**Product**
An autonomous floor scrubber: it washes hard floors and sucks them dry in one pass. A person can also stand on it and steer it by hand.

**Who needs it**
Cleaning contractors in car parks, warehouses and factories. They are short of night staff, and push machines leave wet strips in corners.

**Performance**
- Scrubbed path at least 650 mm, with at least 350 N on the floor
- No water left behind, in tight turns too
- Tanks: 75 L clean, 50 L recovered; at most one refill a shift
- Travel at 0.9 m/s or more
- 24 V, 2000 W, 4 h of work on a charge
- Recharged within 6 h from the sites' 50 A chargers, by plug or at a dock

**Where it works**
- Working alone: at most 1550 long, 1100 wide, 1600 high (mm)
- At most 450 kg with empty tanks
- Turns round in an aisle 2.0 m wide
- Climbs a 10 % ramp, 20 m long, with full tanks and a rider
- Rider: 1000 N anywhere on the standing area
- 5 to 40 °C, constant splash water, detergent, grit, some oil

**Safety**
- IEC 60335-2-72
- Sees people and obstacles, and stops before stairs
- Anyone nearby can stop it with one push

**Business**
- 400 machines a year
- Works cost up to €14,000 each
- All dedicated tools together: €150,000

**Who makes it**
We are a steel fabricator with a small assembly hall. There is no moving line, and machines are built in bays by small teams. Large tools can't be paid back at this volume.

# The design

**1. Loads that the brief sets**

Assume 400 kg dry, 125 L of water and a 100 kg rider: 625 kg, or 6.1 kN.

- Ramp: 6.1 kN × 0.10 = 610 N, plus about 2 % rolling drag (123 N), gives 733 N at the floor.
- Rider on the outer edge of the standing area: 1000 N.
- Rider holding on: I take 300 N at the rim of the hand wheel.
- Suction: 0.2 bar on a tank wall of 584 × 519 mm is about 6 kN.

**2. Everything that touches the dirty floor turns together**

With a squeegee fixed to the body, a sharp turn carries the brushes sideways out of its reach and leaves water. So one front unit carries the drive wheel, brushes and squeegee, and turns under the body. The squeegee always trails the brushes.

Two driven wheels with castors would also turn tightly. They need a second wheel drive and amplifier, and the squeegee would still need its own pivot. The cost aim favours one driven, steered wheel and two plain rear wheels.

The unit turns 135° each way. At 90° the machine pivots about its rear axle, 782 mm behind the swivel. Beyond that it backs out of a corner while its own wheel still runs forward.

**3. Three small brushes around the wheel**

Two 340 mm discs, with 30 mm overlap, would give the 650 mm path. Then one must stand 140 mm ahead of the other, and both ahead of the tyre, so the front one reaches about 550 mm forward. Three 270 mm discs, one in front and one at each side, reach 423 mm and sweep 750 mm, with 30 mm overlap.

The deck hangs on parallel links, 220 mm long, and floats. Its 44 kg gives 430 N on the floor without a force control. At a friction of 0.3 and a mean radius of 108 mm, each brush needs 144 × 0.3 × 0.108 = 4.7 N m. The gear motors give 5 N m, and 12 at peak.

**4. The swivel is sized by what passes through it**

The suction hose, five cables and a water tube must reach the turning unit. Beside the 38 mm hose lies a 15 mm loom: 19 + 15 = 34 mm of radius. The liner's bore has 37.5 mm. That leads to an 80 mm spindle bore and taper roller bearings of 100 mm bore.

The wheel's spring brake pulls harder than its motor: 6 N m × 32 / 0.125 m = 1.54 kN, 500 mm below the bearings, or 770 N m. Over an effective spread of about 68 mm this is 11 kN per bearing, small beside a static rating of about 200 kN. At the fork's top, 444 mm up, it is 680 N m. The most loaded of the eight M6 spindle screws on a 105 mm circle sees 4 × 680 / (8 × 0.105) = 3.2 kN.

**5. Axes: need against supply**

- **Drive wheel:** the ramp needs 733 × 0.125 = 92 N m. The hub drive gives 58 N m continuously and 140 at peak. The ramp is therefore a short overload; cleaning on the flat is not: rolling, brush and squeegee drag, the last at a friction of 1, take about (123 + 129 + 118) × 0.125 = 46 N m.
- **Fork:** with 1 kN sideways at the tyre, each 8 mm cheek takes about 500 × 311 / 2 = 78 N m, or 47 MPa at its top, which is 156 mm wide and yields at 235 or more.
- **Steering:** twisting the tyre at rest takes about 0.6 × 3 kN × 16.5 mm = 30 N m. The lowered brushes, dragged sideways, add 430 × 0.3 × 0.29 = 37 N m, and the squeegee some 20. The servo gives 45 N m through 72:18 teeth, so 180 N m before losses; the axis is rated at 120. Tooth load is then 1.4 kN on a gearbox that allows 2 kN. The 170 N m peak uses all of that.
- **Deck lift:** 430 N × 220 mm on a 75 mm lever needs 1.26 kN. The actuator gives 2.5 kN and locks itself. It only pushes, so the lowered deck is free.
- **Squeegee lift:** a rope pulls it up 80 mm. The rope goes slack when the castors touch, so the squeegee follows the floor. About 12 kg needs 130 N of the actuator's 750.

**6. A plate frame, with water in the middle and battery low**

The frame is one weldment of mild steel, laser-cut except for two box-tube beams: 6 mm sides and a 12 mm main plate over the swivel. A cast frame needs patterns; a tube frame would still need plates for every bearing and panel.

The tanks stand between swivel and rear axle, so both share the water's weight. They are rotomoulded HDPE, 6 mm thick. Tubes from wall to wall, two in the clean tank and four in the other, tie the long walls together against water and suction; their creep at 40 °C is to be tested. Filters return recovered water to the clean tank to stretch a fill.

**7. Covers chosen for the tool budget**

An injection tool for the nose, 575 × 430 × 290 mm, would take much of the €150,000. Most large covers are vacuum-formed ABS, mostly 4 mm. Only eight kinds of small housing, for lamps and sensors, are injection-moulded.

**8. A rider without a steering column to the wheel**

A shaft would have to share the full swivel bore. The hand wheel instead turns an encoder that commands the steering servo. The 300 N at its rim bends the 17 mm shaft with up to 45 N m, or 93 MPa, under half of even mild steel's yield.

The platform folds against the rear. With 1000 N at its edge, 300 mm from the pivot and with a 50 mm heel, the pivot rod carries 7 kN. If the rider stands at a corner, nearly all of that is on one side: 7 kN × 10 mm on a 16 mm rod would be 174 MPa. Stainless 303 yields near 190 MPa, so both rods are 20 mm thick, for 89 MPa.

**9. Seeing and stopping**

A lidar on the mast looks over the body and a flat scanner looks ahead just above the deck. Cameras, radar and ultrasonic sensors fill in. The front pair of drop sensors sits about 0.43 m ahead of the tyre's contact. From 1.1 m/s that asks for 1.4 m/s², or 880 N, with no time lost in reacting. The spring brake gives 6 × 32 / 0.125 = 1.5 kN, if the tyre grips. With 0.2 s lost it takes 1.8 kN, so the controller must slow the machine to 0.5 m/s where the cameras see no floor ahead; that needs only 240 N.

Stop buttons, key, lid and bumper switches drop two contactors in series. The console's button can't be reached from the front, so one more sits on each front corner of the nose, 0.74 m up.

**10. Making**

- Frame, fork, links: laser-cut, bent, welded, powder-coated steel.
- Deck and squeegee: mostly stainless 304, because they stay wet.
- Swivel spindle, housing, gears: turned C45; gear teeth hobbed and hardened, the spindle's bearing seats ground.
- Blades and flaps: cut from nitrile rubber sheet.
- Bought: wheel drive, servo, actuators, brush motors, battery, pumps, sensors, and the electronics except the control board.

**11. Assembly and service**

1. Weld and coat the frame; fit swivel and steering servo, setting the backlash in the servo bridge's slots.
2. Bolt on the fork, then the squeegee boom. The wheel drive slides up slots in the cheeks, and 1 mm shims take up the side room.
3. Pin on lifts, squeegee and deck; the deck's hood follows, so that a driver reaches the pins.
4. Fit vacuum motor, pumps, filters and battery from behind, then platform and rear wheels.
5. Fit electrics, nose and tanks, then console, mast, tail and side panels.

Each cable through the swivel has at least 800 mm free to take the twist; the hose turns in its cuffs. Brushes pull off magnets. Two star knobs release the squeegee, and open slots let it pull free if it snags. Filter bowls are reached from the front.

**12. Check against the brief**

- Path: met, 750 mm. Brush force: met, 430 N.
- Dry floor, in turns too: to be tested.
- Tanks: to be tested. The clean tank holds 75 L up to its overflow at nominal size, with almost nothing in hand for moulding tolerance. The other holds 50 L up to its inlet, if the float does not close sooner. A moulding 1 % small all round loses 3 %, or 2.3 and 1.5 L, so both tanks must grow by that much. One refill a shift: to be tested.
- Speed: met, 1.1 m/s of the 1.23 that 3000 rpm / 32 gives the 250 mm wheel.
- 24 V: met. 2000 W: missed on paper and to be tested; drive, brushes, vacuum and electronics add to about 85 A, 2.04 kW, and steering and lifts add short peaks, so the total must be capped.
- 4 h: missed at that load, 240 / 85 = 2.8 h; 5.76 kWh allows a mean of 1.44 kW. The battery must grow to 280 Ah and the mean draw, still to be measured, must stay within 1.68 kW; at 85 A even that battery lasts only 3.3 h. It must keep its case of 410 × 285 × 310 mm, since the bay takes hardly more; whether such a pack can be had is to be checked.
- Recharge: 240 Ah / 50 A = 4.8 h, and 5.6 h with 280 Ah; the taper at the end is to be tested. A charge socket and two dock contacts sit at the rear; docking is still to be tried.
- Size: met, 1.41 m long with the deck raised, 0.96 m wide, 1.44 m high with the spinner knob uppermost. With the platform down it is 1.67 m long.
- Mass: met, 403 kg, or about 415 kg with the larger battery and a safety-rated scanner; the first machine is to be weighed.
- Aisle: met, about 1.75 m: round the rear axle, the squeegee's tip, swung out by its 4° of play, sweeps 1.28 m and the lowered platform's corner 0.47 m the other way.
- Ramp: torque suffices for a short climb; motor heat and grip are to be tested. I estimate 2.2 kN on the driven wheel there, so it needs a friction of about 0.34, also at 415 kg.
- Rider: met. With all the weight on a rear corner, a side arm 30 mm deep would reach about 230 MPa just behind the pivot, close to its 235 MPa yield; a 5 mm tread would be near 200 MPa with all weight on its edge. So the arms are 45 mm deep there and the tread is 8 mm thick, for 102 and 78 MPa; the arm sees most at its 23 mm pivot hole, about 121 MPa. The added depth lies on the underside, since the folded pedal clears the battery door by only 1 mm.
- Detection of people and obstacles: missed, since the flat scanner isn't safety-rated and can't drop the contactors itself.
- Environment, stairs and IEC 60335-2-72: to be tested. No drop sensor guards the rear wheels, so each needs one before the machine backs up alone.
- One-push stop: met, from the console at the rear and from both front corners of the nose.
- Cost and tools: not costed; both need quotes before release, and 400 a year, or eight a week, needs its bay hours worked out. Formed covers, rotomoulded tanks, plate parts and one driven wheel serve both.

Weak spots still open: the bumper has little stroke, so the sensors must slow the machine before contact; the stroke it needs is to be worked out. The flat scanner must be a dearer, safety-rated type that itself drops the contactors; its field, and a taller pod in the 125 mm between raised deck and side plates, are to be worked out. It looks over a person lying down, for whom the cameras must stop the machine: to be tested. A 10 mm sill from standstill needs about 3 kN × 49 mm = 147 N m, above the drive's peak, so it must be taken rolling; the buyer must say whether the sites have such sills. The blades are wear parts; they are nitrile, since natural rubber swells in oil.

**13. Not yet safe to meet**

The model that follows has neither the safety-rated scanner with its taller pod nor the larger battery yet. Both hold up its release, as do the points left open above.

design.py (build123d, millimetres) builds the pieces and their assembly, and ends with product, the parts list, where each made piece names the folder of its shop programs. Part 1 of 7:

FILE: design.py
"""Autonomous floor scrubber: a steered front unit (drive wheel, brush deck, squeegee) under a body that carries tanks, battery and electrics."""

import math
from functools import cache

from build123d import *


# Origin: on the floor under the swivel. The front is toward -y; (y, z) pairs are side outlines.
UP, DOWN, LEFT, RIGHT, FRONT, BACK = (0, 0, 1), (0, 0, -1), (1, 0, 0), (-1, 0, 0), (0, -1, 0), (0, 1, 0)
BASE = (Align.CENTER, Align.CENTER, Align.MIN)
HANG = (Align.CENTER, Align.CENTER, Align.MAX)
SIDES, FLIP = (1, -1), Rot(180, 0, 0)
CLEAR = {3: 3.4, 4: 4.5, 5: 5.5, 6: 6.6, 8: 9, 10: 11}  # clearance holes
PITCH = {3: 0.5, 4: 0.7, 5: 0.8, 6: 1, 8: 1.25, 10: 1.5}
POD_WALL, BOSS_D, PILOT, DRAFT = 2.5, 8.6, 4, 1.5  # mouldings, with bosses for 4.8 tapping screws


def sin(degrees):
    return math.sin(math.radians(degrees))


def cos(degrees):
    return math.cos(math.radians(degrees))


def tan(degrees):
    return math.tan(math.radians(degrees))


def point(frame, x, y, z):
    return (frame * Pos(x, y, z)).position


def way(frame, direction=UP):
    return point(frame, *direction) - frame.position


def side_view(frame, y, z):
    p = point(frame, 0, y, z)
    return p.Y, p.Z


def pairs(*spots):
    return [(s * x, *rest) for x, *rest in spots for s in SIDES]


def mirrored(*half):
    """A whole outline from its half at +x."""
    return [*half, *((-x, *rest) for x, *rest in reversed(half))]


def ring(radius, count, start=0):
    return [(radius * cos(start + 360 * k / count), radius * sin(start + 360 * k / count)) for k in range(count)]


def at(origin, axis=UP, x_dir=None):
    """A place whose z runs along the axis."""
    x_dir = x_dir or (BACK if abs(Vector(axis).normalized().X) > 0.999 else Vector(LEFT) - Vector(axis).normalized() * Vector(axis).normalized().X)
    return Plane(origin, x_dir, axis).location


def across(x):
    """The place of a plate drawn in side view, which grows from x toward +x."""
    return at((x, 0, 0), LEFT)


def both_across(inner, thickness):
    return [across(inner), across(-inner - thickness)]


def facing(y):
    """The place of a plate drawn in front view, which grows from y toward the front."""
    return at((0, y, 0), FRONT)


def radial(radius, angle, z, lean=0):
    """A place on a round wall, at an angle from the front, with its z pointing out."""
    return Rot(0, 0, angle) * at((0, -radius, z), (0, -cos(lean), sin(lean)))


# Frame
SIDE, SIDE_T = 276, 6  # inner face and thickness of the side plates
REAR, WAIST, SKIRT_Z = 922, 588, 80
MAIN_Z, MAIN_T, MAIN_FRONT, MAIN_TONGUE, MAIN_TONGUE_X = 495, 12, -112, -158, 118
MAIN_TOP, SILL_TOP, SILL_Z = MAIN_Z + MAIN_T, 536, 470
NOSE_FLOOR_FRONT, NOSE_FLOOR_SLOT = -256, (102, 111, -172)  # the slots pass the legs of the nose bracket
BULKHEAD_Y, BULKHEAD_T = 495, 6
FLOOR_TOP, FLOOR_T = 160, 8
WELL_X, WELL_T, WELL_Y = 232, 8, 640  # wheel plates
BEAM_X, BEAM_W, BEAM_H, BEAM_WALL = 150, 40, 60, 4
BEAM_TOP, BEAM_L = MAIN_TOP + BEAM_H, 958
DOOR_Y, DOOR_T, JAMB_T = 872, 3, 6
DOOR_SCREWS = pairs((221, 200), (221, 470))
BATTERY_SIZE, BATTERY_Y = (410, 285, 310), 717
BATTERY_SCREWS, BATTERY_POLES = pairs((170, -105), (170, 105)), [(x, 30) for x in (105, 5, 55)]  # plus, minus, charge
BATTERY_BUS, POLE_DEPTH, GUIDE_X, GUIDE_L = [(-120, 105), (-80, 105)], 20, BATTERY_SIZE[0] / 2 + 0.5, 130
ISOLATOR_AT, CHARGE_AT, CATCH_AT, DOCK_AT = (105, 545), (-105, 545), (0, 412), pairs((35, 545))
SPOUT_AT, WICK_AT, WICK_SCREWS, WICK_T = (238, 521), (548, 150), [(-9, 4), (9, -4)], 3

# Rear wheels and platform
WHEEL_R, WHEEL_W, AXLE_Y, WHEEL_X = 125, 59, 782, 248
ARCH_R = 133
WHEEL_BEARING = (25, 52, 15)  # 6205
WHEEL_SEATS = (6, 34)
AXLE_ENDS, AXLE_THREAD = (0.5 - WELL_T, WHEEL_X - WELL_X - WELL_T + WHEEL_SEATS[1] + WHEEL_BEARING[2] - 0.5), (10, 21)
PLATFORM_PIVOT, PLATFORM_L, PLATFORM_HEEL, TREAD_V, TREAD_T = (895, 125), 300, 50, 3, 8
PLATFORM_X, PLATFORM_ROD, ROD_HOLE, PLATFORM_BUSH = WELL_X - 2, (20, 2 * (WELL_X + WELL_T)), 20.25, 23  # the rods lie in the wheel plates
ROD_WASHER = (6.4, 25, 1.5)
PLATFORM_STOP = (PLATFORM_PIVOT[0] - PLATFORM_HEEL, PLATFORM_PIVOT[1] + TREAD_V + PLATFORM_ROD[0] / 2)
PLATFORM = Pos(0, *PLATFORM_PIVOT) * Rot(90, 0, 0)
PEDAL_AT = (-120, 190)

# Covers: the sloping top, the seam under the console and the fascia each have a frame
WALL = 4
SLOPE_ANGLE, SEAM_ANGLE, FACE_ANGLE, TAIL_ANGLE = 26.5, -14.5, 71.5, 9.5
SLOPE = Pos(0, 0, 955) * Rot(SLOPE_ANGLE, 0, 0)
SEAM = Pos(0, 384, 1128) * Rot(SEAM_ANGLE, 0, 0)
FACE = Pos(0, -274, 545) * Rot(FACE_ANGLE, 0, 0)
TAIL = Pos(0, 918, 640) * Rot(TAIL_ANGLE - 90, 0, 0) * Rot(0, 0, 180)
SEAM_END = 421
SHOULDER_X, SHOULDER_OUT, SHOULDER_DROP, EDGE_R = 268, 286, 24, 10
NOSE_Z, NOSE_END, NOSE_X, NOSE_GAP, SIDE_DRAFT = 538, 26, 287.5, 12, 1.5
FRONT_STOP = (205, 740)  # x and z of the stop buttons on the nose's front corners
LID_FRONT, LID_END, TONGUE_X, TONGUE_FRONT, PULL_Y = 33, 376, 77, -42, 6
HINGE_X, HINGE_L, HINGE_AXIS, HINGE_SCREW = 198, 124, (377.5, 6), (40, 15)
CONSOLE_X, CONSOLE_H, CONSOLE_SHOULDER = 292, 110, 332  # the shoulder lies on x + z = 332
HANDLE_Y, HANDLE_SPAN, HANDLE_H, HANDLE_D, HANDLE_Z = 268, 135, 52, 20, 76
HANDLES = [SEAM * at((s * (CONSOLE_SHOULDER - HANDLE_Z), HANDLE_Y, HANDLE_Z), (s, 0, 1), (0, s, 0)) for s in SIDES]
BRACKET_T, TAPPED_T, BRACKET_SCREW_Z = 3, 5, -16
MAST_SLEEVE, HANDLE_SLEEVE, LID_WASHER = (5.3, 10, 2 * WALL), (8.4, 13, WALL), (5.3, 15, 1)  # the screws tighten on the sleeves, not on the plastic
SCREEN_AT, SCREEN_SIZE, STOP_AT, RESET_AT, KEY_AT = (-20, 290), (220, 130), (150, 345), (150, 275), (150, 215)
AERIAL_AT, AERIAL_SIZE = (-175, 340), (40, 70, 12)
BRIDGE_SPAN, BRIDGE_T, BRIDGE_SCREWS = (424, 536), 6, ((440, -70), (440, -132), (520, -132))
BRIDGE_TOP, BRIDGE_KNEE, BRIDGE_FOOT, BRIDGE_RIB = -2 * WALL, 44, -146, (36, 5)
COVER_SCREWS, HINGE_TABS, HINGE_TAB = pairs((212, 500)), pairs((162, 347)), (40, 8, 2)
CATCH_S, CATCH_TAB, LID_CATCH = 90, (50, 20, 5), (24, 18, SHOULDER_DROP - WALL + 0.9)  # a magnet on each side holds the lid shut against its hinges
PANEL_X, PANEL_DEPTH, PANEL_WALL, PANEL_BEVEL = 288, 14, 3, 25
PANEL_OUTLINE = [(-122, 534, 42), (*side_view(SEAM, SEAM_END, -538), 62), (*side_view(SEAM, SEAM_END, -1), 12), (*side_view(SEAM, -4, -1), 14), (-26, 910, 55)]
PANEL_CLIPS = [(58, 660), (58, 880), (300, 1050), (350, 562), (615, 562), (742, 985)]
CLIP_HOLE, SMALL_WAY, LEAD_WAY, CABLE_WAY, HOSE_WAY = 8, 12, 16, 24, 26
RADAR_AT, RADAR_SCREW, RADAR_SIZE, RADAR_WAY = (24, 592), 62, (90, 40, 7), (66, 592)
BLISTER_AT, BLISTER_WAY, BLISTER_SEAT, BLISTER_SCREWS = (365, 1050), (724, 958), PANEL_DEPTH + 0.1, ((-35, 6), (45, 0))
FASCIA_T, FASCIA_R, FASCIA_LIP, FASCIA_L, FASCIA_W, CREASE_R, BROW_L, BROW_W = 1.5, 1.5, 7, 357, (101, 136), 6, 118, 99
CREASE = FACE_ANGLE - SLOPE_ANGLE
BROW = Pos(0, FASCIA_L, -CREASE_R - FASCIA_T) * Rot(-CREASE, 0, 0) * Pos(0, 0, CREASE_R + FASCIA_T)
FASCIA_STUDS, CAMERA_V, CAMERA_EARS = pairs((80, 135), (80, 262)), 308, 47
FASCIA_SONARS = pairs((74, 313), (98, 313))
LAMP_BAR_SCREWS, NOSE_RADAR_SCREWS, FLASHER_SCREWS = pairs((62, 238)), pairs((53, 79)), pairs((18, 104))
FASCIA_WAYS, FLASHER_WAY = [(0, 232), (0, 60)], (0, 97)  # cable holes
LAMP_TILT = 29
LAMP_FACE = Pos(0, 178, 3) * Rot(LAMP_TILT, 0, 0)
FLOODS, BAR_LEDS, BAR_CAMERA = pairs((77, 33)), pairs((107, 17), (107, 37), (107, 57)), LAMP_FACE * Pos(0, 19, 9 - POD_WALL)
FLOOD_HOLE, LED_HOLE = 34.25, 12.1
FLOOD_DEPTH, FLOOD_LEAD, HEAT_BLOCK, HEAT_PAD = 7, 15, (25, 13.4), (30, 30, 1.5)  # a block and a soft pad lead each flood lamp's heat into the fascia
FLASHER_FACE = Pos(0, 82, 0) * Rot(60, 0, 0)
FLASHER_LEDS = [(x, 13) for x in (-21, 0, 21)]
TAIL_T, TAIL_SCREWS, TAIL_CAMERA, TAIL_VENTS = 2, pairs((252, 125), (252, 300)), (0, 400), pairs(*((120, v) for v in (370, 390, 410, 430)))
VENT_SIZE, BAFFLE_W, BAFFLE_DEPTH = (100, 8), 140, 18
GUARD = Pos(0, 455, 285) * Rot(104, 0, 0)
GUARD_T, GUARD_X, GUARD_L, GUARD_SCREWS = 2, 244, 186, pairs((262, 305), (262, 440))

# Mast and hand wheel
MAST_W, MAST_T, MAST_FOOT_T, LIDAR_ANGLE = 76, 3, 6, 7
MAST_IN = MAST_W / 2 - MAST_T
LIDAR = Pos(0, 357, 1235) * Rot(LIDAR_ANGLE, 0, 0)
LIDAR_D, LIDAR_WAY, CUP_D, CUP_WALL, CUP_Z, CUP_TOP = 103, 30, 112, 4, -58, -26
LIDAR_SEAT, LIDAR_PINS = CUP_Z + MAST_FOOT_T, pairs((44.45, 0))  # the lidar's dowel holes, 3.5 inches apart
NECK_Y, NECK_WALL, NECK_MITRE = 24, 2, SLOPE_ANGLE - LIDAR_ANGLE
NECK = LIDAR * Pos(0, NECK_Y, CUP_Z)
NECK_L = round((point(SLOPE.inverse() * NECK, 0, 0, 0).Z - MAST_FOOT_T) / cos(NECK_MITRE) - 0.005, 2)
CAP_RIM, CAP_Z, CAP_TOP, CAP_END, CAP_SCREWS, BEACON_WAY = 26, 48, 64, 88, pairs((20, 70)), 16
CAP_WAY = (0, 74)
NECK_SCREW = (407, 1177)
MAST_SCREWS, MAST_WAYS = pairs((22, 440), (22, 519)), [(0, 442), (0, 486)]
COLUMN = Pos(0, 487, 1243) * Rot(-31.5, 0, 0)
COLUMN_BEARING, COLUMN_END, COLUMN_D, COLUMN_FLANGE = (17, 35, 10), 22, 50, 5  # 6003
DRAG_BORE, DRAG_LEAD, DRAG_LEAD_ANGLE = 28, 3, 15  # the bore that the drag ring rubs in, and its lead-in to ISO 3601-2
COLUMN_SCREWS, ENCODER_SCREWS, ENCODER_DEPTH, END_THREAD = ring(30.5, 4, 45), ring(21.5, 2), 8, (6, 14)
HAND_WHEEL_D, HAND_WHEEL_Z, GRIP_D, HAND_HUB_Z, HAND_HUB_TOP = 300, 90, 30, 30, 62

# Tanks and water
TANK_Y, TANK_TOP, TANK_WALL, TANK_R, TANK_DROP = (110, 694), 1090, 6, 16, 30  # they hold 75 and 50 litres below their overflow and inlet
TANK_PLAY, PAD_SIZE, PAD_X = 10, (120, 24, 15), (-150, 130)  # foam pads take up the tanks' moulding tolerance of 1 %
TRAY_T, TRAY_LIP = 4, 60
TRAY_FRONT, TANK_Z = TANK_Y[0] - TANK_PLAY - TRAY_T, BEAM_TOP + TRAY_T
CLEAN_W, RECOVERY_W, TANK_X = 312, 221, 268
CLEAN_X, RECOVERY_X = CLEAN_W / 2 - TANK_X, TANK_X - RECOVERY_W / 2
CLEAN_HATCH, RECOVERY_HATCH = (-150, 292, 96), (RECOVERY_X, 278, 126)  # on the slope: the middle and the bore of each neck
NECK_T, NECK_H, NECK_PITCH, GASKET_T = 7, 16, 4, 2
CHANNEL, SUCTION_PORT = (-20, 396, -102), (TANK_X - RECOVERY_W, 360, -76)  # on the slope: the suction hose comes up a channel of the clean tank, and enters the other above its water
ELBOW_RISE, ELBOW_TAIL, BASKET_SIZE = 31, 52, (100, 58, 140)
TIE_Y, CLEAN_TIES, RECOVERY_TIES, TIE_D = (300, 475), (780,), (730, 865), 40  # tubes from wall to wall, against the water's weight and the vacuum
STRAP_Y, STRAP_Z, LEVEL_AT = 374, 1072, [(-180, 585), (100, 585)]
SADDLES, SADDLE_SPAN, SADDLE_GAP = pairs((84, 616)), 110, 16  # hold the cables that rise in front of the tanks
CLEAN_OUTLET, CLEAN_RETURN, RECOVERY_OUTLET, RECOVERY_DRAIN, STANDPIPE_AT = (-228, 535), (-195, 580), (100, 540), (201, 615), (215, 537)
STANDPIPE_TOP, OVERFLOW_AT, OVERFLOW_TOP, OVERFLOW_D = 905, (-215, 385), 1044, 16
CAGE_AT, CAGE_STUD, CAGE_TAIL = (STANDPIPE_AT[0], 385, 1056), -36, (20, 58)  # the float cage hangs a hand's length from the hatch; its tail's slope and length
FILL_PORT, SUCTION_D, SUCTION_BORE = (10, 720), 38, 33
DRAIN_AT, DRAIN_THREAD, DRAIN_Y, DRAIN_TILT, HOSE_CLIP_AT = (RECOVERY_DRAIN[0], TANK_Z - ELBOW_RISE), (42, 2), 899, 35, (-170, 462)  # the drain hose lies across the rear, over the platform
VACUUM_Z, VACUUM_D, VACUUM_SCREWS = 398, 132, ring(74, 4, 45)
VALVE_AT, COCK_AT, BULKHEAD_WAYS = (-115, 400), (212, 310), [(-200, 400), (150, 440), (181, 385)]
VALVE_WAY, PEDAL_WAY = (VALVE_AT[0], 475), (-212, 800)

# Electrics: place on the panel or bulkhead, then width, height and depth
RACK_Y, RACK_T, EAR_T = 700, 5, 4
COMPUTER, ROUTER, SAFETY = ((-110, 940), (200, 110, 55)), ((76, 940), (110, 70, 30)), ((188, 940), (50, 100, 70))
TRACTION, STEERING, CONVERTER = (((x, 800), (70, 100, 35)) for x in (-43, 56, 155))
RESISTOR, CLEANING_DRIVE, FUSE = ((-158, 729), (50, 24, 16)), ((-158, 668), (150, 70, 45)), ((177, 668), (110, 80, 40))
CONTACTORS = [((x, 668), (56, 56, 60)) for x in (62, -24)]
RACK_UNITS = [COMPUTER, ROUTER, SAFETY, TRACTION, STEERING, CONVERTER, RESISTOR, CLEANING_DRIVE, FUSE, *CONTACTORS]
STUD_H, CONTACTOR_STUDS, FUSE_STUDS = 8, pairs((14, 0)), [(x, z) for z in (-18, 18) for x in (-42, -14, 14, 42)]
BOARD_AT, BOARD_SIZE, BOARD_LIFT, BOARD_HOLES = (-165, 800), (140, 90, 1.6), 8, pairs((64, -39), (64, 39))
BOARD_PLUGS = {**{name: (x, -36) for name, x in {"Feed pump": -46, "Return pump": -37, "Valve": -28, "Lamp bar": -19, "Flasher": -10, "Front unit": 3, "Beacon": 16, "24 V in": 45}.items()},
               **{name: (x, 36) for name, x in {"Safety": -49, "Key": -32, "Wheel": -19, "Pedal": -5, "Clean level": 8, "Dirty level": 21, "CAN": 45}.items()}}
SENSOR_BOX = ((66, 770), (150, 40, 30))  # upright on the left side plate
PUMPS, PUMP_SIZE = pairs((165, 265)), (62, 140, 62)
FILTERS, FILTER_SIZE, FILTER_SCREWS, BOWL_X = pairs((62, 228)), (104, 130, 62), pairs((12, 74)), 31
PUSH_IN, RETURN_VALVE = (10, 10), (20, 45)  # bore and depth of a port for tube 10; the valve that keeps the clean tank's water out of an opened filter
SERVICE_WAY, SERVICE_TOP, SERVICE_SCREWS = (130, 246), 252, pairs((262, 172), (262, 240))  # the filter bowls are reached from the front
VALVE_SIZE, COCK_SIZE, IMU, JUNCTION = (36, 50, 36), (26, 50, 28), ((-214, 20), (40, 40, 18)), ((-20, 362), (80, 70, 30))
LID_SWITCH, LID_MAGNET = ((62, -44), (30, 20, 24)), (12, 30, 18)  # on the slope
MANIFOLD, BUMPER_SWITCH = ((-120, -215), (36, 36, 30)), ((-185, -300), (40, 40, 32))

# Swivel
STEER, STEER_RANGE = 5, 135
TURRET = Rot(0, 0, STEER)
FORK_TOP, FORK_TOP_T, FORK_TOP_R = 444, 8, 124
DISH_R, DISH_T, DISH_SCREWS, DISH_WIRE = FORK_TOP_R + 6, 2, ring(112, 3, 90), 4
TAPER = (100, 140, 25)  # 32920
TAPER_SEATS = (464, 536)  # backs of the two inner rings
HOUSING_Z, HOUSING_TOP, HOUSING_PILOT, COLLAR_D, RING_D, RING_T = 450, 534, 160, 166, 198, 12
SPINDLE_BORE, SPINDLE_PILOT, SPINDLE_SHOULDER, SPINDLE_ENDS, SPINDLE_SEATS = 80, 88, 120, (FORK_TOP - 5, 595), (100.04, 100)
LINER = (75, 50, 88)  # bore, length and flange of the bushes that keep hose and cables off the steel
SWIVEL_SCREWS, SPINDLE_SCREWS = ring(90, 12, 15), ring(52.5, 8, 22.5)
MODULE, GEAR_TEETH, PINION_TEETH, BACKLASH, GEAR_FACE, GEAR_HUB = 2.5, 72, 18, 0.2, 20, 18
GEAR_TOP = TAPER_SEATS[1] + GEAR_HUB + GEAR_FACE
PINION_Y, PINION_Z, SERVO_Z, SERVO_SHAFT = -MODULE * (GEAR_TEETH + PINION_TEETH) / 2, 543, 589, 20
SERVO_FRAME, SERVO_PILOT, SERVO_COLLAR, GEARBOX_L, PINION_WASHER = 80, 60, 25, 100, (6.4, 28, 3)
GEAR_KEY, GEAR_KEY_Z, GEAR_KEY_DEPTH, COLUMN_KEY, COLUMN_KEY_Z, COLUMN_KEY_DEPTH = (12, 8, 32), 553, 5, (5, 5, 20), 46, 3
GEAR_KEYWAY, PINION_KEYWAY, BRUSH_KEYWAY = (12, 53.3), (6, 12.8), (6, 12.3)  # DIN 6885: width, and depth from the axis
PINION_HUB, SPINDLE_THREAD, SPINDLE_RELIEF, SPINDLE_TAP = (36, 10), (100, 2), 4, 14
PINION_TOP = PINION_Z + PINION_HUB[1] + GEAR_FACE + 2
SERVO_SCREWS, SERVO_FEET = ring(40, 4, 45), pairs((90, -26), (90, 18))
STOP_R, STOP_D, STOP_H, STOP_CORE, STOP_ANGLE = 112, 20, 33, (8.4, 16, 25), 147
STOPS = pairs((STOP_R * sin(STOP_ANGLE), -STOP_R * cos(STOP_ANGLE)))

# Fork, with the drive wheel
CHEEK_X, PLATE_T, CLEVIS_T, ARM_T = 75, 8, 5, 6
CHEEK_OUT = CHEEK_X + PLATE_T
FORK_FRONT, FORK_REAR, FORK_UNDER, WEB_T = -115, 35, FORK_TOP - FORK_TOP_T, 6
REAR_LOW, REAR_NOTCH, REAR_RELIEF = 382, (25, 406), (16, 3)  # the suction hose passes under a round relief of the rear plate
DRIVE_SCREWS, DRIVE_SHIM_T, DRIVE_TONGUE = pairs((31, -11), (23, -32)), 1, (24, 44)  # a tongue at each end sits in a slot of the cheek, and takes weight and torque
DRIVE_END = CHEEK_X - DRIVE_SHIM_T
DRIVE_RATIO, DRIVE_BEARING, DRIVE_SEATS = 32, (100, 125, 13), (22, -37)  # 61820
POD_RIM, POD_SHELF, POD_BOSSES = 362, 400, pairs((26, -150), (26, -210))
POD_SCREWS, POD_WAY, BOOM_SCREWS = pairs((26, 373)), (0, 414), pairs((9, 392), (9, 410))
SPOT_AT, SPOT_SEAT, SCANNER_AT, SCANNER_SIZE = (113, -222), 387, (-293, POD_SHELF + 27), (54, 60, 54)

LINK_X, LINK_W, PIN_D, BUSH_D, SHAFT_D = CHEEK_OUT + 1.5, 26, 10, 12, 20
DECK_LIFT, DECK_LINK, CRANK_AT, LINK_RISE = 88, 220, (100, 268), 60
DECK_SWING = math.degrees(math.asin(DECK_LIFT / DECK_LINK))
DECK_PIVOT = (CRANK_AT[0], CRANK_AT[1] - LINK_RISE)
DECK_Y = -18
DECK = TURRET * Pos(0, DECK_Y, DECK_LIFT)
DECK_EYES = [(CRANK_AT[0] - DECK_LINK, z) for z in (DECK_PIVOT[1], CRANK_AT[1])]
CRANK_HUB_D, CROSS_PIN, HUB_L, LEVER_TIP, ACTUATOR_EYE = 32, 8, 20, (115, 342), (-100, 378)
LEVER_X = LINK_X + PLATE_T + HUB_L
EYE_W, DECK_CLOSED, ROPE_CLOSED, TUBE_D, YOKE_T = 19, 168, 195, 33, 10
LEVER_OUT, LEVER_WASHER = LEVER_X + 2 * PLATE_T + HUB_L, (10.5, 20, 2)  # two levers on a third hub take the rod between them
ACTUATOR_X = (LEVER_X + LEVER_OUT) / 2
ACTUATOR = TURRET * at((ACTUATOR_X, *ACTUATOR_EYE), (0, LEVER_TIP[0] - ACTUATOR_EYE[0], LEVER_TIP[1] - ACTUATOR_EYE[1]))
ACTUATOR_OUT, DECK_TRAVEL = math.dist(ACTUATOR_EYE, LEVER_TIP) - DECK_CLOSED, 35  # raised, the rod stands at its end switch; the travel ends 13 below the floor
DECK_STROKE = round(DECK_CLOSED + ACTUATOR_OUT - math.dist(ACTUATOR_EYE, side_view(Pos(0, *CRANK_AT) * Rot(DECK_SWING, 0, 0), LEVER_TIP[0] - CRANK_AT[0], LEVER_TIP[1] - CRANK_AT[1])), 1)
SQUEEGEE_LIFT, SQUEEGEE_LINK, SQUEEGEE_PIVOTS = 80, 125, [(115, 128), (115, 173)]
SQUEEGEE_SWING = math.degrees(math.asin(SQUEEGEE_LIFT / 2 / SQUEEGEE_LINK))
SQUEEGEE_EYES = [(y + SQUEEGEE_LINK * cos(SQUEEGEE_SWING), z + SQUEEGEE_LIFT / 2) for y, z in SQUEEGEE_PIVOTS]
BOOM_ANGLE, BOOM_Z, BOOM_L, BOOM_SECTION = 18, 401, 300, (40, 50, 3)
BOOM = TURRET * Pos(0, FORK_REAR + PLATE_T, BOOM_Z) * Rot(-BOOM_ANGLE, 0, 0)
ROPE_X, WINCH_EYE, PULLEY_AT, CLAMP_AT = 48, (-40, 408), (270, 282), (24, 135)
ROPE_STROKE, ROPE_TRAVEL = 72, 90  # until the blades touch the floor, and in all
ROPE_D, ROPE_WRAP_R, PULLEY_R, KEEPER_GAP = 3, 26, 28, 1  # the rope, its radius in the pulley's groove, the rim, and the gap over it
KEEPER_AT = (PULLEY_AT[0] + PULLEY_R + KEEPER_GAP + PIN_D / 2, PULLEY_AT[1])  # a pin behind the pulley keeps the slack rope in the groove
WINCH = at((ROPE_X, *WINCH_EYE), (0, cos(BOOM_ANGLE), -sin(BOOM_ANGLE)))
CLAMP_HOLE = BOOM.inverse() * TURRET * WINCH * at((BOOM_SECTION[0] / 2 - ROPE_X, -CLAMP_AT[0], CLAMP_AT[1]), LEFT)
CLAMP_WAY = CLAMP_HOLE * Pos(0, 0, -BOOM_SECTION[0]) * FLIP
CLAMP_SLEEVE, CLAMP_SLEEVE_HOLE = (6.4, 10, 38), 10.5  # passes the far wall and bears on the near one
HOSE_GUIDE, HOSE_GUIDE_Y, HOSE_RUN_Z = (6, 46, 62), 135, 304  # wire, width and height of the link that keeps the hose off the crank shaft
HOSE_GUIDE_Z = BOOM_Z - (HOSE_GUIDE_Y - FORK_REAR - PLATE_T) * tan(BOOM_ANGLE) - (BOOM_SECTION[1] + HOSE_GUIDE[0]) / 2 / cos(BOOM_ANGLE) - (HOSE_GUIDE[0] + HOSE_GUIDE[2]) / 2

# Brush deck: z = 0 at the tips of the bristles, angles from the front
BRUSH_D, BRUSHES, BRUSH_TOP = 270, [(0, -288), (240, -158), (-240, -158)], 56
DECK_Z, DECK_T, LOBE_R = 76, 8, 130
DECK_TOP = DECK_Z + DECK_T
MOTOR_SCREWS, MOTOR_SHAFT, MOTOR_PILOT, BRUSH_PEGS = ring(58, 4, 45), 19, 50, ring(34, 3)
BRUSH_HUB, PEG_HOLE, HUB_SCREW_Z = (40, 6, 20), 10.5, 13  # boss, disc and height
NOZZLES = [(80, -288), (240, -236), (-240, -236)]
BAND_R, BAND_T, BAND_ANGLE, RAIL_TOP, RAIL_R, RAIL_T = 431, 5, 58, 160, 388, 6
SKIRT_ANGLE, SKIRT_SCREWS, SKIRT_SCREW_Z = 42, (-36, -18, 0, 18, 36), 28
FLAP_ANGLE, FLAP_SPAN, FLAP_SCREWS, BAND_WAYS = 50.5, 8.3, (-5, 5), ((-18, 140), (-32, 108))
FLAPS = [DECK * Rot(0, 0, s * FLAP_ANGLE) for s in SIDES]
BUMPER_R, BUMPER_Z, BUMPER_DRAFT, BUMPER_IN, BUMPER_SEAMS, BUMPER_END = 449, 40, 3, 398, (85, 304), -236
BUMPER_TOP = RAIL_TOP + WALL
BUMPER_SCREWS = [(418 * sin(s * a), -418 * cos(s * a)) for a in (6.5, 14.5, 23, 35, 50) for s in SIDES]
BUMPER_ROLLERS = pairs((290, -303), (348, -230))
SONAR_ANGLES, BLANK_ANGLES, SONAR_Z, EYELET_ANGLES, EYELET_Z = (16.5, 19.7), (26, 29.2), 140, (16.5, 29.5, 45.5), 58
CLIFF_ANGLES, CLIFF_Z, CLIFF_HOLE, CLIFF_TILT = (-37, -23, -10, 10, 23, 37), 63, 20, 22  # the drop sensors sit in the band, and look down between skirt and bumper
CLIFF_EYE = at((0, -10, 4), (0, -cos(CLIFF_TILT), sin(CLIFF_TILT)))  # on the sensor; its z is the beam, CLIFF_TILT out of plumb
HOOD_Z, HOOD_TOP, HOOD_R, HOOD_SIDE_R, HOOD_TURN, HOOD_END, HOOD_BROW = 172, 257, 412, 226, 27, 6, (150, 485)
HOOD_POSTS, HOOD_SCREW = pairs((232, -52)), at((0, HOOD_BROW[0] - HOOD_BROW[1] - 22, HOOD_TOP - 22), (0, -1, 1))
HOOD_POST, HOOD_WASHER = (16, HOOD_TOP - WALL - DECK_TOP), (6.4, 18, 1.6)
WING_ROLLER, WING_SCREWS = (392, -58), [(326, -132), (338, -108)]
BRUSH_GUARDS, RIM_SCREWS, RIM_SCREW_Z = [DECK * Pos(*brush) * Rot(0, 0, s * 128) for s, brush in zip(SIDES, BRUSHES[1:])], (-38, 38), 66

# Squeegee: z = 0 at the edge of the blades
SQUEEGEE = TURRET * Pos(0, 0, SQUEEGEE_LIFT)
BOW_Y, RIB_R, BOW_ANGLE = (-398, -327), (655, 620), (42.5, 46.9)  # front and rear: they draw together toward the tips, where a seal shuts each end
BOWS = [SQUEEGEE * Pos(0, y, 0) * Rot(0, 0, 180) for y in BOW_Y]
RIB_T, BLADE_T, STRAP_T = 5, 3, 1.5
BOW_Z, BOW_TOP, BLADE_SCREWS, BLADE_SCREW_Z = 50, 56, (-40, -27, -13.5, 0, 13.5, 27, 40), 37
SPIGOT_Y, SPIGOT_D, SPIGOT_WALL, SPIGOT_L, KNOBS = 277, 38, 2, 40, pairs((125, 264))
END_SEAL, BEAM_SCREWS = (20.6, 46), pairs((203, 243))  # the seal reaches the floor once the blades lie over
SWING_AT, SWING_STOP, SWING, ROPE_EYE = (0, 222), (-60, 222), 4, (ROPE_X, 232)
CARRIER_Z = BOW_TOP + PLATE_T + 1
TIP_ROLLERS, MID_ROLLERS, POST_ROLLERS, CASTORS = pairs((432, 78)), pairs((360, 78)), pairs((322, 135)), pairs((388, 56))
POST_D, SHORT_POST, LONG_POST, ROLLER_D, ROLLER_W = 16, 22, 104, 72, 24
CASTOR_Z, CASTOR_H = 20, 27  # set so that the blades lie over by 4


def outline(*corners):
    """A face through corners (x, y) or (x, y, radius)."""
    ends = []
    for before, here, after in zip(corners[-1:] + corners[:-1], corners, corners[1:] + corners[:1]):
        p = Vector(here[:2])
        if len(here) < 3 or not here[2]:
            ends.append((p, None, p))
            continue
        a, b = (Vector(before[:2]) - p).normalized(), (Vector(after[:2]) - p).normalized()
        half = a.get_angle(b) / 2
        ends.append((p + a * here[2] / tan(half), p + (a + b).normalized() * (here[2] / sin(half) - here[2]), p + b * here[2] / tan(half)))
    edges = []
    for (start, middle, end), following in zip(ends, ends[1:] + ends[:1]):
        if middle is not None:
            edges.append(Edge.make_three_point_arc(start, middle, end))
        if (following[0] - end).length > 1e-6:
            edges.append(Edge.make_line(end, following[0]))
    face = Face(Wire(edges))
    return face if face.normal_at().Z > 0 else -face


def bent(line, thickness, radius):
    """The section of a bent sheet, which lies to the left of the line; radius is the inner one."""
    spots = [Vector(p) for p in line]
    runs = [(b - a).normalized() for a, b in zip(spots, spots[1:])]
    near, far = [], []
    for p, a, b in zip(spots, runs[:1] + runs, runs + runs[-1:]):
        turn = a.cross(b).Z
        q = p + Vector(-a.Y - b.Y, a.X + b.X) * thickness / (1 + a.dot(b))
        radii = (0, 0) if abs(turn) < 1e-6 else (radius + thickness, radius)[::1 if turn > 0 else -1]
        near.append((p.X, p.Y, radii[0]))
        far.append((q.X, q.Y, radii[1]))
    return outline(*near, *reversed(far))


def flange(start, end, normal, angle, length, thickness, radius):
    """A bend and its leg on the edge from start to end of a sheet's face; it lies to the right of the edge and turns away from the normal."""
    start, end, outer = Vector(start), Vector(end), radius + thickness
    corner = outer * tan(angle / 2)
    section = bent([(0, 0), (corner, 0), (corner + (corner + length) * cos(angle), (corner + length) * sin(angle))], thickness, radius)
    along = (end - start).normalized()
    return Solid.extrude(Plane(start, along.cross(Vector(normal)), along) * section, end - start)


def prism(face, plane, start, end):
    return Solid.extrude(plane.offset(start) * face, plane.z_dir * (end - start))


def turned(*profile):
    """A solid of revolution about z from corners (r, z) or (r, z, radius)."""
    return Solid.revolve(Plane.XZ * outline(*profile), 360, Axis.Z)


def rod(place, diameter, start, end):
    return Solid.make_cylinder(diameter / 2, end - start, Plane(place).offset(start))


def sector(inner, outer, half_angle):
    """A piece of a ring, even about -y."""
    arcs = [Edge.make_three_point_arc(*((r * sin(a), -r * cos(a)) for a in (-half_angle, 0, half_angle))) for r in (outer, inner)]
    return Face(Wire([arcs[0], Edge.make_line(arcs[0] @ 1, arcs[1] @ 1), arcs[1], Edge.make_line(arcs[1] @ 0, arcs[0] @ 0)]))


def faceted(planes, radius, inset=0):
    """The convex body behind the planes, with edges of that radius; inset gives the room inside a wall."""
    core = Solid.make_box(4000, 4000, 4000, Plane((-2000, -2000, -2000)))
    for plane in planes:
        core = core.split(plane.offset(-radius), Keep.BOTTOM)
    return core.solid().offset_3d([], radius - inset, kind=Kind.ARC)


def facet(frame, origin, normal):
    return Plane(point(frame, *origin), z_dir=way(frame, normal))


def facets(frame, origin, normal):
    return [facet(frame, (s * origin[0], *origin[1:]), (s * normal[0], *normal[1:])) for s in SIDES]


def through(a, b, c):
    return Plane(a, z_dir=(Vector(b) - Vector(a)).cross(Vector(c) - Vector(a)))


def block(low, high):
    return Solid.make_box(*(Vector(high) - Vector(low)), Plane(low))


def holes(diameter, spots):
    with Locations(*spots):
        Circle(diameter / 2, mode=Mode.SUBTRACT)


def bores(diameter, places, start, end):
    add([rod(place, diameter, start, end) for place in places], mode=Mode.SUBTRACT)


def on(spots, z=0, frame=Pos(), axis=UP):
    return [frame * at((x, y, z), axis) for x, y in spots]


def rearward(y, spots):
    return [at((x, y, z), BACK, RIGHT) for x, z in spots]


def forward(y, spots, frame=Pos()):
    return [frame * at((x, y, z), FRONT) for x, z in spots]


def shifted(spots, by):
    return [(x + by[0], y + by[1]) for x, y in spots]


def ears(spot, size):
    """The two fixing holes of a boxed unit."""
    return shifted(pairs((size[0] / 2 + 7, 0)), spot)


def spur(teeth):
    """The outline of an involute wheel of 20 degrees, with a tooth on +x."""
    pitch = MODULE * teeth / 2
    base, tip, root = pitch * cos(20), pitch + MODULE, pitch - 1.28 * MODULE
    start = max(base, pitch - 0.85 * MODULE)

    def involute(r):
        angle = math.acos(base / r)
        return math.degrees(math.tan(angle) - angle)

    def half(r):
        return 90 / teeth - math.degrees(BACKLASH / 2 / pitch) + involute(pitch) - involute(r)

    def spot(r, angle):
        return Vector(r * cos(angle), r * sin(angle))

    edges = []
    for k in range(teeth):
        a, gap = 360 * k / teeth, 180 / teeth
        for s in SIDES:
            edges.append(Edge.make_three_point_arc(*(spot(r, a + s * half(r)) for r in (start, (start + tip) / 2, tip))))
        edges.append(Edge.make_three_point_arc(*(spot(tip, a + s * half(tip)) for s in (-1, 0, 1))))
        edges.append(Edge.make_three_point_arc(spot(start, a + half(start)), spot(root, a + gap), spot(start, a + 2 * gap - half(start))))
    return Face(Wire(edges))


def keyway(key, radius, z, depth):
    """The room of a round-ended key in a shaft along z, on its +x side."""
    return prism(outline(*mirrored((key[0] / 2, z - key[2] / 2, key[0] / 2), (key[0] / 2, z + key[2] / 2, key[0] / 2))), Plane.YZ, radius - depth, radius - depth + key[1])


# ---- Frame: one weldment ----

def make_side_plate():
    front = NOSE_END + 4
    with BuildPart() as plate:
        with BuildSketch():
            add(outline((MAIN_FRONT, MAIN_Z), (120, MAIN_Z), (150, SILL_Z), (BULKHEAD_Y, SILL_Z, 4), (BULKHEAD_Y, FLOOR_TOP - FLOOR_T), (655, SKIRT_Z), (REAR, SKIRT_Z), (REAR, WAIST),
                        (678, WAIST, 4), side_view(SEAM, SEAM_END - 2, -1), *(side_view(SLOPE, y, -SHOULDER_DROP - 0.1) for y in (430, 22)), (front, SILL_TOP, 10), (MAIN_FRONT, SILL_TOP)))
            holes(2 * ARCH_R, [(AXLE_Y, WHEEL_R)])
            add(outline((150, 650, 40), (590, 650, 40), (650, 920, 40), (260, 920, 40), (150, 860, 40)), mode=Mode.SUBTRACT)
            holes(CLIP_HOLE, PANEL_CLIPS)
            holes(LEAD_WAY, [BLISTER_WAY, RADAR_WAY])  # camera and radar leads
            holes(CLEAR[5], [(STRAP_Y, STRAP_Z)])
            holes(CLEAR[6], [side_view(SLOPE, *p) for p in BRIDGE_SCREWS])
            holes(CLEAR[5], [side_view(SEAM, HANDLE_Y + s * HANDLE_SPAN / 2, BRACKET_SCREW_Z) for s in SIDES])
            holes(5, shifted(WICK_SCREWS, WICK_AT))
            holes(4, [side_view(SLOPE, *p) for p in ears(*LID_SWITCH)] + [(y, z) for z, y in ears(SENSOR_BOX[0][::-1], SENSOR_BOX[1])])
        extrude(amount=SIDE_T)
    return plate.part


def make_main_plate():
    with BuildPart() as plate:
        with BuildSketch():
            add(outline(*mirrored((MAIN_TONGUE_X, MAIN_TONGUE, 8), (MAIN_TONGUE_X, MAIN_FRONT, 5), (SIDE, MAIN_FRONT), (SIDE, BULKHEAD_Y + BULKHEAD_T + 8))))
            holes(HOUSING_PILOT + 0.4, [(0, 0)])
            holes(6, SWIVEL_SCREWS)
            holes(8, [*STOPS, *shifted(SERVO_FEET, (0, PINION_Y))])
            holes(4, ears(*IMU))
            holes(HOSE_WAY, [VALVE_WAY, OVERFLOW_AT])
        extrude(amount=MAIN_T)
    return plate.part


def make_apron():
    with BuildPart() as plate:
        with BuildSketch():
            Rectangle(SIDE - MAIN_TONGUE_X, SILL_TOP - MAIN_TOP)
            holes(16, [(SPOUT_AT[0] - (SIDE + MAIN_TONGUE_X) / 2, SPOUT_AT[1] - (SILL_TOP + MAIN_TOP) / 2)])
        extrude(amount=SIDE_T)
    return plate.part


def make_nose_floor():  # keeps hands and spray from the steering gears
    inner, outer, end = NOSE_FLOOR_SLOT
    rear = MAIN_FRONT + SIDE_T
    with BuildPart() as floor:
        with BuildSketch(Plane.XY.offset(SILL_TOP)):
            add(outline(*mirrored((inner, NOSE_FLOOR_FRONT, 6), (SIDE, -129, 6), (SIDE, rear, 2), (outer, rear, 2), (outer, end, 3), (inner, end))))
        extrude(amount=GUARD_T)
        add(prism(bent([(MAIN_TONGUE, MAIN_Z + 4), (MAIN_TONGUE, SILL_TOP + GUARD_T), (end, SILL_TOP + GUARD_T)], GUARD_T, GUARD_T), Plane.YZ, -inner, inner))
    return floor.part


def make_beam():
    with BuildPart() as beam:
        with BuildSketch():
            RectangleRounded(BEAM_W, BEAM_H, 2 * BEAM_WALL)
            RectangleRounded(BEAM_W - 2 * BEAM_WALL, BEAM_H - 2 * BEAM_WALL, BEAM_WALL, mode=Mode.SUBTRACT)
        extrude(amount=BEAM_L)
    return beam.part


def make_bulkhead():
    with BuildPart() as plate:
        with BuildSketch():
            add(outline(*mirrored((*SERVICE_WAY, 10), (SERVICE_WAY[0], FLOOR_TOP), (SIDE, FLOOR_TOP), (SIDE, MAIN_Z))))
            holes(VACUUM_D + 2, [(0, VACUUM_Z)])
            holes(5, [*shifted(VACUUM_SCREWS, (0, VACUUM_Z)), *GUARD_SCREWS, *SERVICE_SCREWS])
            holes(4, [p for spot in PUMPS for p in ears(spot, PUMP_SIZE)] + [p for spot in FILTERS for p in shifted(FILTER_SCREWS, spot)] + ears(VALVE_AT, VALVE_SIZE) + ears(COCK_AT, COCK_SIZE))
            holes(HOSE_WAY, BULKHEAD_WAYS)
        extrude(amount=BULKHEAD_T)
    return plate.part


def make_service_cover():
    with BuildPart() as cover:
        with BuildSketch():
            add(outline(*mirrored((SIDE - 2, FLOOR_TOP - FLOOR_T, 4), (SIDE - 2, SERVICE_TOP, 4))))
            holes(CLEAR[5], SERVICE_SCREWS)
        extrude(amount=GUARD_T)
    return cover.part


def make_battery_floor():
    with BuildPart() as plate:
        with BuildSketch():
            add(outline(*mirrored((SIDE, BULKHEAD_Y), (SIDE, WELL_Y), (WELL_X, WELL_Y), (WELL_X, DOOR_Y))))
            holes(CLEAR[8], shifted(BATTERY_SCREWS, (0, BATTERY_Y)))
            add(outline(*mirrored((SERVICE_WAY[0], BULKHEAD_Y + 12, 12), (SERVICE_WAY[0], BULKHEAD_Y + 72, 12))), mode=Mode.SUBTRACT)  # the filter bowls drop through here, and leaks run off
            holes(LEAD_WAY, [PEDAL_WAY])
        extrude(amount=FLOOR_T)
    return plate.part


def make_battery_guide():  # leads the battery in, and stops it over its screws
    stop = BATTERY_Y - BATTERY_SIZE[1] / 2
    with BuildPart() as guide:
        with BuildSketch():
            add(outline((175, stop, 2), (175, stop - 10, 2), (222, stop - 10, 4), (222, stop + GUIDE_L, 2), (GUIDE_X + 8, stop + GUIDE_L, 2), (GUIDE_X, stop + GUIDE_L - 40), (GUIDE_X, stop, 4)))
        extrude(amount=FLOOR_T)
    return guide.part


def make_wheel_plate():
    with BuildPart() as plate:
        with BuildSketch():
            add(outline((WELL_Y, 140), (740, 88, 20), (REAR - SIDE_T, 88), (REAR - SIDE_T, WAIST), (800, WAIST, 20), (WELL_Y, 300, 40)))
            add(outline((690, 260, 15), (840, 260, 20), (840, 520, 8)), mode=Mode.SUBTRACT)
            holes(WHEEL_BEARING[0], [(AXLE_Y, WHEEL_R)])
            holes(ROD_HOLE, [PLATFORM_PIVOT, PLATFORM_STOP])
        extrude(amount=WELL_T)
    return plate.part


def make_corner_plate():
    with BuildPart() as plate:
        with BuildSketch():
            Rectangle(SIDE - WELL_X, WAIST - SKIRT_Z)
        extrude(amount=SIDE_T)
    return plate.part


def make_door_frame():
    with BuildPart() as plate:
        with BuildSketch():
            add(outline(*mirrored((210, 492, 6), (210, FLOOR_TOP), (WELL_X, FLOOR_TOP), (WELL_X, WAIST))))
            holes(6, DOOR_SCREWS)
            holes(22.25, [ISOLATOR_AT, CHARGE_AT, *DOCK_AT])
            holes(DRAIN_THREAD[0] + 0.5, [DRAIN_AT])
        extrude(amount=JAMB_T)
    return plate.part


def make_tank_tray():
    rear = TANK_Y[1] + 1 + TRAY_T
    with BuildPart() as tray:
        add(prism(bent([(TRAY_FRONT, TRAY_LIP), (TRAY_FRONT, 0), (rear, 0), (rear, 36)], TRAY_T, TRAY_T), Plane.YZ, -TANK_X, TANK_X))
        bores(36, on([CLEAN_OUTLET, CLEAN_RETURN, RECOVERY_OUTLET]), -1, 5)
        bores(44, on([OVERFLOW_AT]), -1, 5)
        with BuildSketch():
            SlotCenterPoint((RECOVERY_DRAIN[0], RECOVERY_DRAIN[1] + 20), RECOVERY_DRAIN, 60)
        extrude(amount=TRAY_T, mode=Mode.SUBTRACT)
        bores(64, on([STANDPIPE_AT]), -1, 5)
        bores(4, forward(TRAY_FRONT, [p for spot in SADDLES for p in shifted(pairs((SADDLE_SPAN / 2, -BEAM_TOP)), spot)]), -TRAY_T, 0)
    return tray.part


def make_electrics_panel():
    with BuildPart() as panel:
        with BuildSketch():
            add(outline(*mirrored((250, BEAM_TOP, 5), (250, 700, 10), (SIDE, 730), (SIDE, 1000))))
            holes(4, [p for unit in RACK_UNITS for p in ears(*unit)])
            holes(3, shifted(BOARD_HOLES, BOARD_AT))
        extrude(amount=RACK_T)
    return panel.part


def make_tail_bracket():
    with BuildPart() as bracket:
        add(prism(bent([(-15, -TAIL_T), (18, -TAIL_T), (18, -260)][::-1], TAPPED_T, TAPPED_T), Plane.XZ, -325, -100))
        split(bisect_by=facet(TAIL.inverse(), (0, RACK_Y + RACK_T, 0), BACK))
        add(prism(outline((-160, 150, 15), (-45, 150, 15), (-45, 275, 15), (-135, 275, 15)), Plane((0, 0, 0), UP, RIGHT), -30, 30), mode=Mode.SUBTRACT)
        bores(5, on([(0, y) for _, y in TAIL_SCREWS[::2]]), -10, 0)
    return bracket.part


def make_nose_bracket():
    half, t, web = 108, BRACKET_T, -NOSE_GAP - WALL
    with BuildPart() as bracket:
        add(prism(bent([(half, -300), (half, web), (-half, web), (-half, -300)], t, t), Plane.XZ, -400, 100))
        foot = [point(FACE.inverse(), 0, y, z) for y, z in ((-120, 838), (MAIN_FRONT - 4, MAIN_TOP), (MAIN_TONGUE + 6, MAIN_TOP))]
        add(prism(outline((110, 0), (342, 0), (342, -36), *((p.Y, p.Z) for p in foot), (110, -36, 10)), Plane.YZ, -200, 200), mode=Mode.INTERSECT)
        bores(CLEAR[5], on(FASCIA_STUDS), -25, 0)
        bores(CABLE_WAY, on(FASCIA_WAYS[:1]), -25, 0)
        add(prism(outline(*mirrored((60, CAMERA_V - 20, 5), (60, CAMERA_V + 20, 5))), Plane.XY, -25, 0), mode=Mode.SUBTRACT)
    return bracket.part


# ---- Rear of the frame ----

def axle_profile():
    r, (low, end), seat = WHEEL_BEARING[0] / 2, AXLE_ENDS, WHEEL_X - WELL_X - WELL_T + WHEEL_SEATS[0]
    return (0, low), (r - 1.02, low), (r - 0.02, low + 1), (r - 0.02, 0), (21, 0), (22, 1), (22, 9), (21, 10), (16, 10), (16, seat), (r, seat), (r, end - 1), (r - 1, end), (0, end)


def make_stub_axle():
    with BuildPart() as axle:
        add(turned(*axle_profile()))
        bores(AXLE_THREAD[0], [at((0, 0, AXLE_ENDS[0]), DOWN), at((0, 0, AXLE_ENDS[1]))], -AXLE_THREAD[1], 0)
    return axle.part


def make_battery_door():
    with BuildPart() as door:
        with BuildSketch():
            add(outline(*mirrored((WELL_X - 2, FLOOR_TOP + 2, 6), (WELL_X - 2, 505, 6))))
            holes(CLEAR[6], DOOR_SCREWS)
            holes(CLEAR[5], [CATCH_AT, HOSE_CLIP_AT])
            with Locations(*pairs(*((x, 250) for x in (60, 90, 120, 150)))):
                SlotOverall(100, 8, rotation=90, mode=Mode.SUBTRACT)  # cooling air for the battery and the electrics
        extrude(amount=DOOR_T)
    return door.part


def make_platform_cheek():
    with BuildPart() as cheek:
        with BuildSketch():
            add(outline((-PLATFORM_HEEL - 8, TREAD_V), (-PLATFORM_HEEL - 8, -24, 6), (-10, -42, 20), (120, -42), (PLATFORM_L, -11, 4), (PLATFORM_L, TREAD_V), (24, TREAD_V), (13, 18, 8), (-13, 18, 8), (-24, TREAD_V)))
            holes(PLATFORM_BUSH, [(0, 0)])
        extrude(amount=PLATE_T)
    return cheek.part


def make_platform_tread():
    with BuildPart() as tread:
        with BuildSketch():
            add(outline(*mirrored((PLATFORM_X, 28, 3), (PLATFORM_X, PLATFORM_L, 3))))
            holes(SMALL_WAY, [PEDAL_AT])
            holes(CLEAR[4], shifted(pairs((30, 0)), PEDAL_AT))
        extrude(amount=TREAD_T)
    return tread.part


def make_platform_mat():
    with BuildPart() as mat:
        with BuildSketch():
            add(outline(*mirrored((205, 40, 10), (205, 268, 10))))
            with Locations(PEDAL_AT):
                RectangleRounded(94, 114, 8, mode=Mode.SUBTRACT)
        extrude(amount=BLADE_T)
    return mat.part


def guard_cheek(s):
    """The guard's cheek on that side, between its two bends: front bottom, front top, rear top, rear bottom."""
    bend = 2 * GUARD_T
    back = [point(GUARD.inverse(), 0, BULKHEAD_Y - bend, z) for z in (SILL_Z - 12, 290)]
    return [Vector(s * GUARD_X, v, w) for v, w in ((0, -bend), (GUARD_L, -bend), *((p.Y, p.Z) for p in back))]

def make_plumbing_guard():
    t, inner = GUARD_T, GUARD_X - 2 * GUARD_T
    with BuildPart() as guard:
        with BuildSketch():
            add(outline(*mirrored((inner, 0), (inner, GUARD_L), (98, GUARD_L, 4), (108, 38, 8))))
        extrude(amount=-t)
        for s in SIDES:
            cheek = guard_cheek(s)
            add(flange(*[(s * inner, 0, 0), (s * inner, GUARD_L, 0)][::s], UP, 90, 0, t, t))
            add(prism(outline(*((p.Y, p.Z) for p in cheek)), Plane.YZ, s * GUARD_X, s * (GUARD_X - t)))
            add(flange(*[p - Vector(s * t, 0, 0) for p in cheek[2:]][::s], (-s, 0, 0), 90, 28, t, t))
        bores(CLEAR[5], on(GUARD_SCREWS, 0, GUARD.inverse() * facing(BULKHEAD_Y)), -1, 4)
    return guard.part


# ---- Tanks ----

def tank_body(width, ties, inset):
    here, half, r = Pos(), width / 2 - inset, TIE_D / 2 + inset
    mouth = r + half * tan(2)
    with BuildPart() as body:
        add(faceted([*facets(here, (width / 2, 0, 0), LEFT), facet(here, (0, TANK_Y[0], 0), FRONT), facet(here, (0, TANK_Y[1], 0), BACK), facet(here, (0, 0, TANK_Z), DOWN),
                     facet(here, (0, 0, TANK_TOP), UP), facet(SLOPE, (0, 0, -TANK_DROP), UP)], TANK_R, inset))
        add([at((0, y, z), LEFT) * turned((0, -half), (mouth, -half), (r, 0), (mouth, half), (0, half)) for y in TIE_Y for z in ties], mode=Mode.SUBTRACT)
        fillet([e for e in body.edges().filter_by(GeomType.CIRCLE) if abs(e.radius - mouth) < 0.01], 12 - inset)
    return body.part


def clean_body(inset=0):
    here, frame, (x, end, floor) = Pos(), Pos(-CLEAN_X, 0, 0) * SLOPE, CHANNEL
    channel = [facet(frame, (x, 0, 0), RIGHT), facet(frame, (0, end, 0), BACK), facet(frame, (0, 0, floor), DOWN), facet(frame, (0, 0, 20), UP), facet(here, (0, 50, 0), FRONT), facet(here, (220, 0, 0), LEFT)]
    with BuildPart() as body:
        add(tank_body(CLEAN_W, CLEAN_TIES, inset))
        add(faceted(channel, 10, -inset), mode=Mode.SUBTRACT)
        fillet(body.edges(Select.NEW), 9 - inset)
    return body.part


def recovery_body(inset=0):
    return tank_body(RECOVERY_W, RECOVERY_TIES, inset)


def hatch(x, s, _):
    return SLOPE * Pos(x, s, -TANK_DROP)


def hatch_cut(tank_x, opening):
    return [(Plane(Pos(-tank_x, 0, 0) * hatch(*opening)), Face(Wire.make_circle(opening[2] / 2 + NECK_T)), -10, 1)]


def make_clean_tank():
    here = Pos(-CLEAN_X, 0, 0)
    with BuildPart() as tank:
        add(clean_body())
        add(clean_body(TANK_WALL), mode=Mode.SUBTRACT)
        trim(hatch_cut(CLEAN_X, CLEAN_HATCH))
        bores(16, [*on([CLEAN_OUTLET, CLEAN_RETURN], TANK_Z, here, DOWN), *forward(TANK_Y[0], [FILL_PORT], here), *on(LEVEL_AT[:1], TANK_TOP, here)], -10, 1)
        bores(22, on([OVERFLOW_AT], TANK_Z, here, DOWN), -10, 1)
    return tank.part


def make_recovery_tank():
    here = Pos(-RECOVERY_X, 0, 0)
    with BuildPart() as tank:
        add(recovery_body())
        add(recovery_body(TANK_WALL), mode=Mode.SUBTRACT)
        trim(hatch_cut(RECOVERY_X, RECOVERY_HATCH))
        bores(16, on([RECOVERY_OUTLET], TANK_Z, here, DOWN) + on([LEVEL_AT[1], (CAGE_AT[0], CAGE_AT[1] + CAGE_STUD)], TANK_TOP, here), -10, 1)
        bores(40, [here * SLOPE * at(SUCTION_PORT, RIGHT), *on([RECOVERY_DRAIN], TANK_Z, here, DOWN)], -10, 1)
        bores(48, on([STANDPIPE_AT], TANK_Z, here, DOWN), -10, 1)
    return tank.part


def make_tank_strap():
    top = TANK_PLAY + TAPPED_T
    with BuildPart() as strap:
        add(prism(bent(mirrored((SIDE, STRAP_Z - TANK_TOP - 12), (SIDE, top)), TAPPED_T, TAPPED_T), Plane.XZ, -18, 18))
        bores(5, [at((0, 0, STRAP_Z - TANK_TOP), LEFT)], -300, 300)
    return strap.part


# ---- Covers: each body is the outer skin, and with an inset the face of its forming tool ----

def shoulders(frame):
    return facets(frame, (SHOULDER_X, 0, 0), (SHOULDER_DROP, 0, SHOULDER_OUT - SHOULDER_X))


def nose_corner():
    """The plane of the nose's left front corner."""
    return through(point(FACE, 107, 0, -NOSE_GAP), (283, -134, 540), point(FACE, 141, 350, -NOSE_GAP))
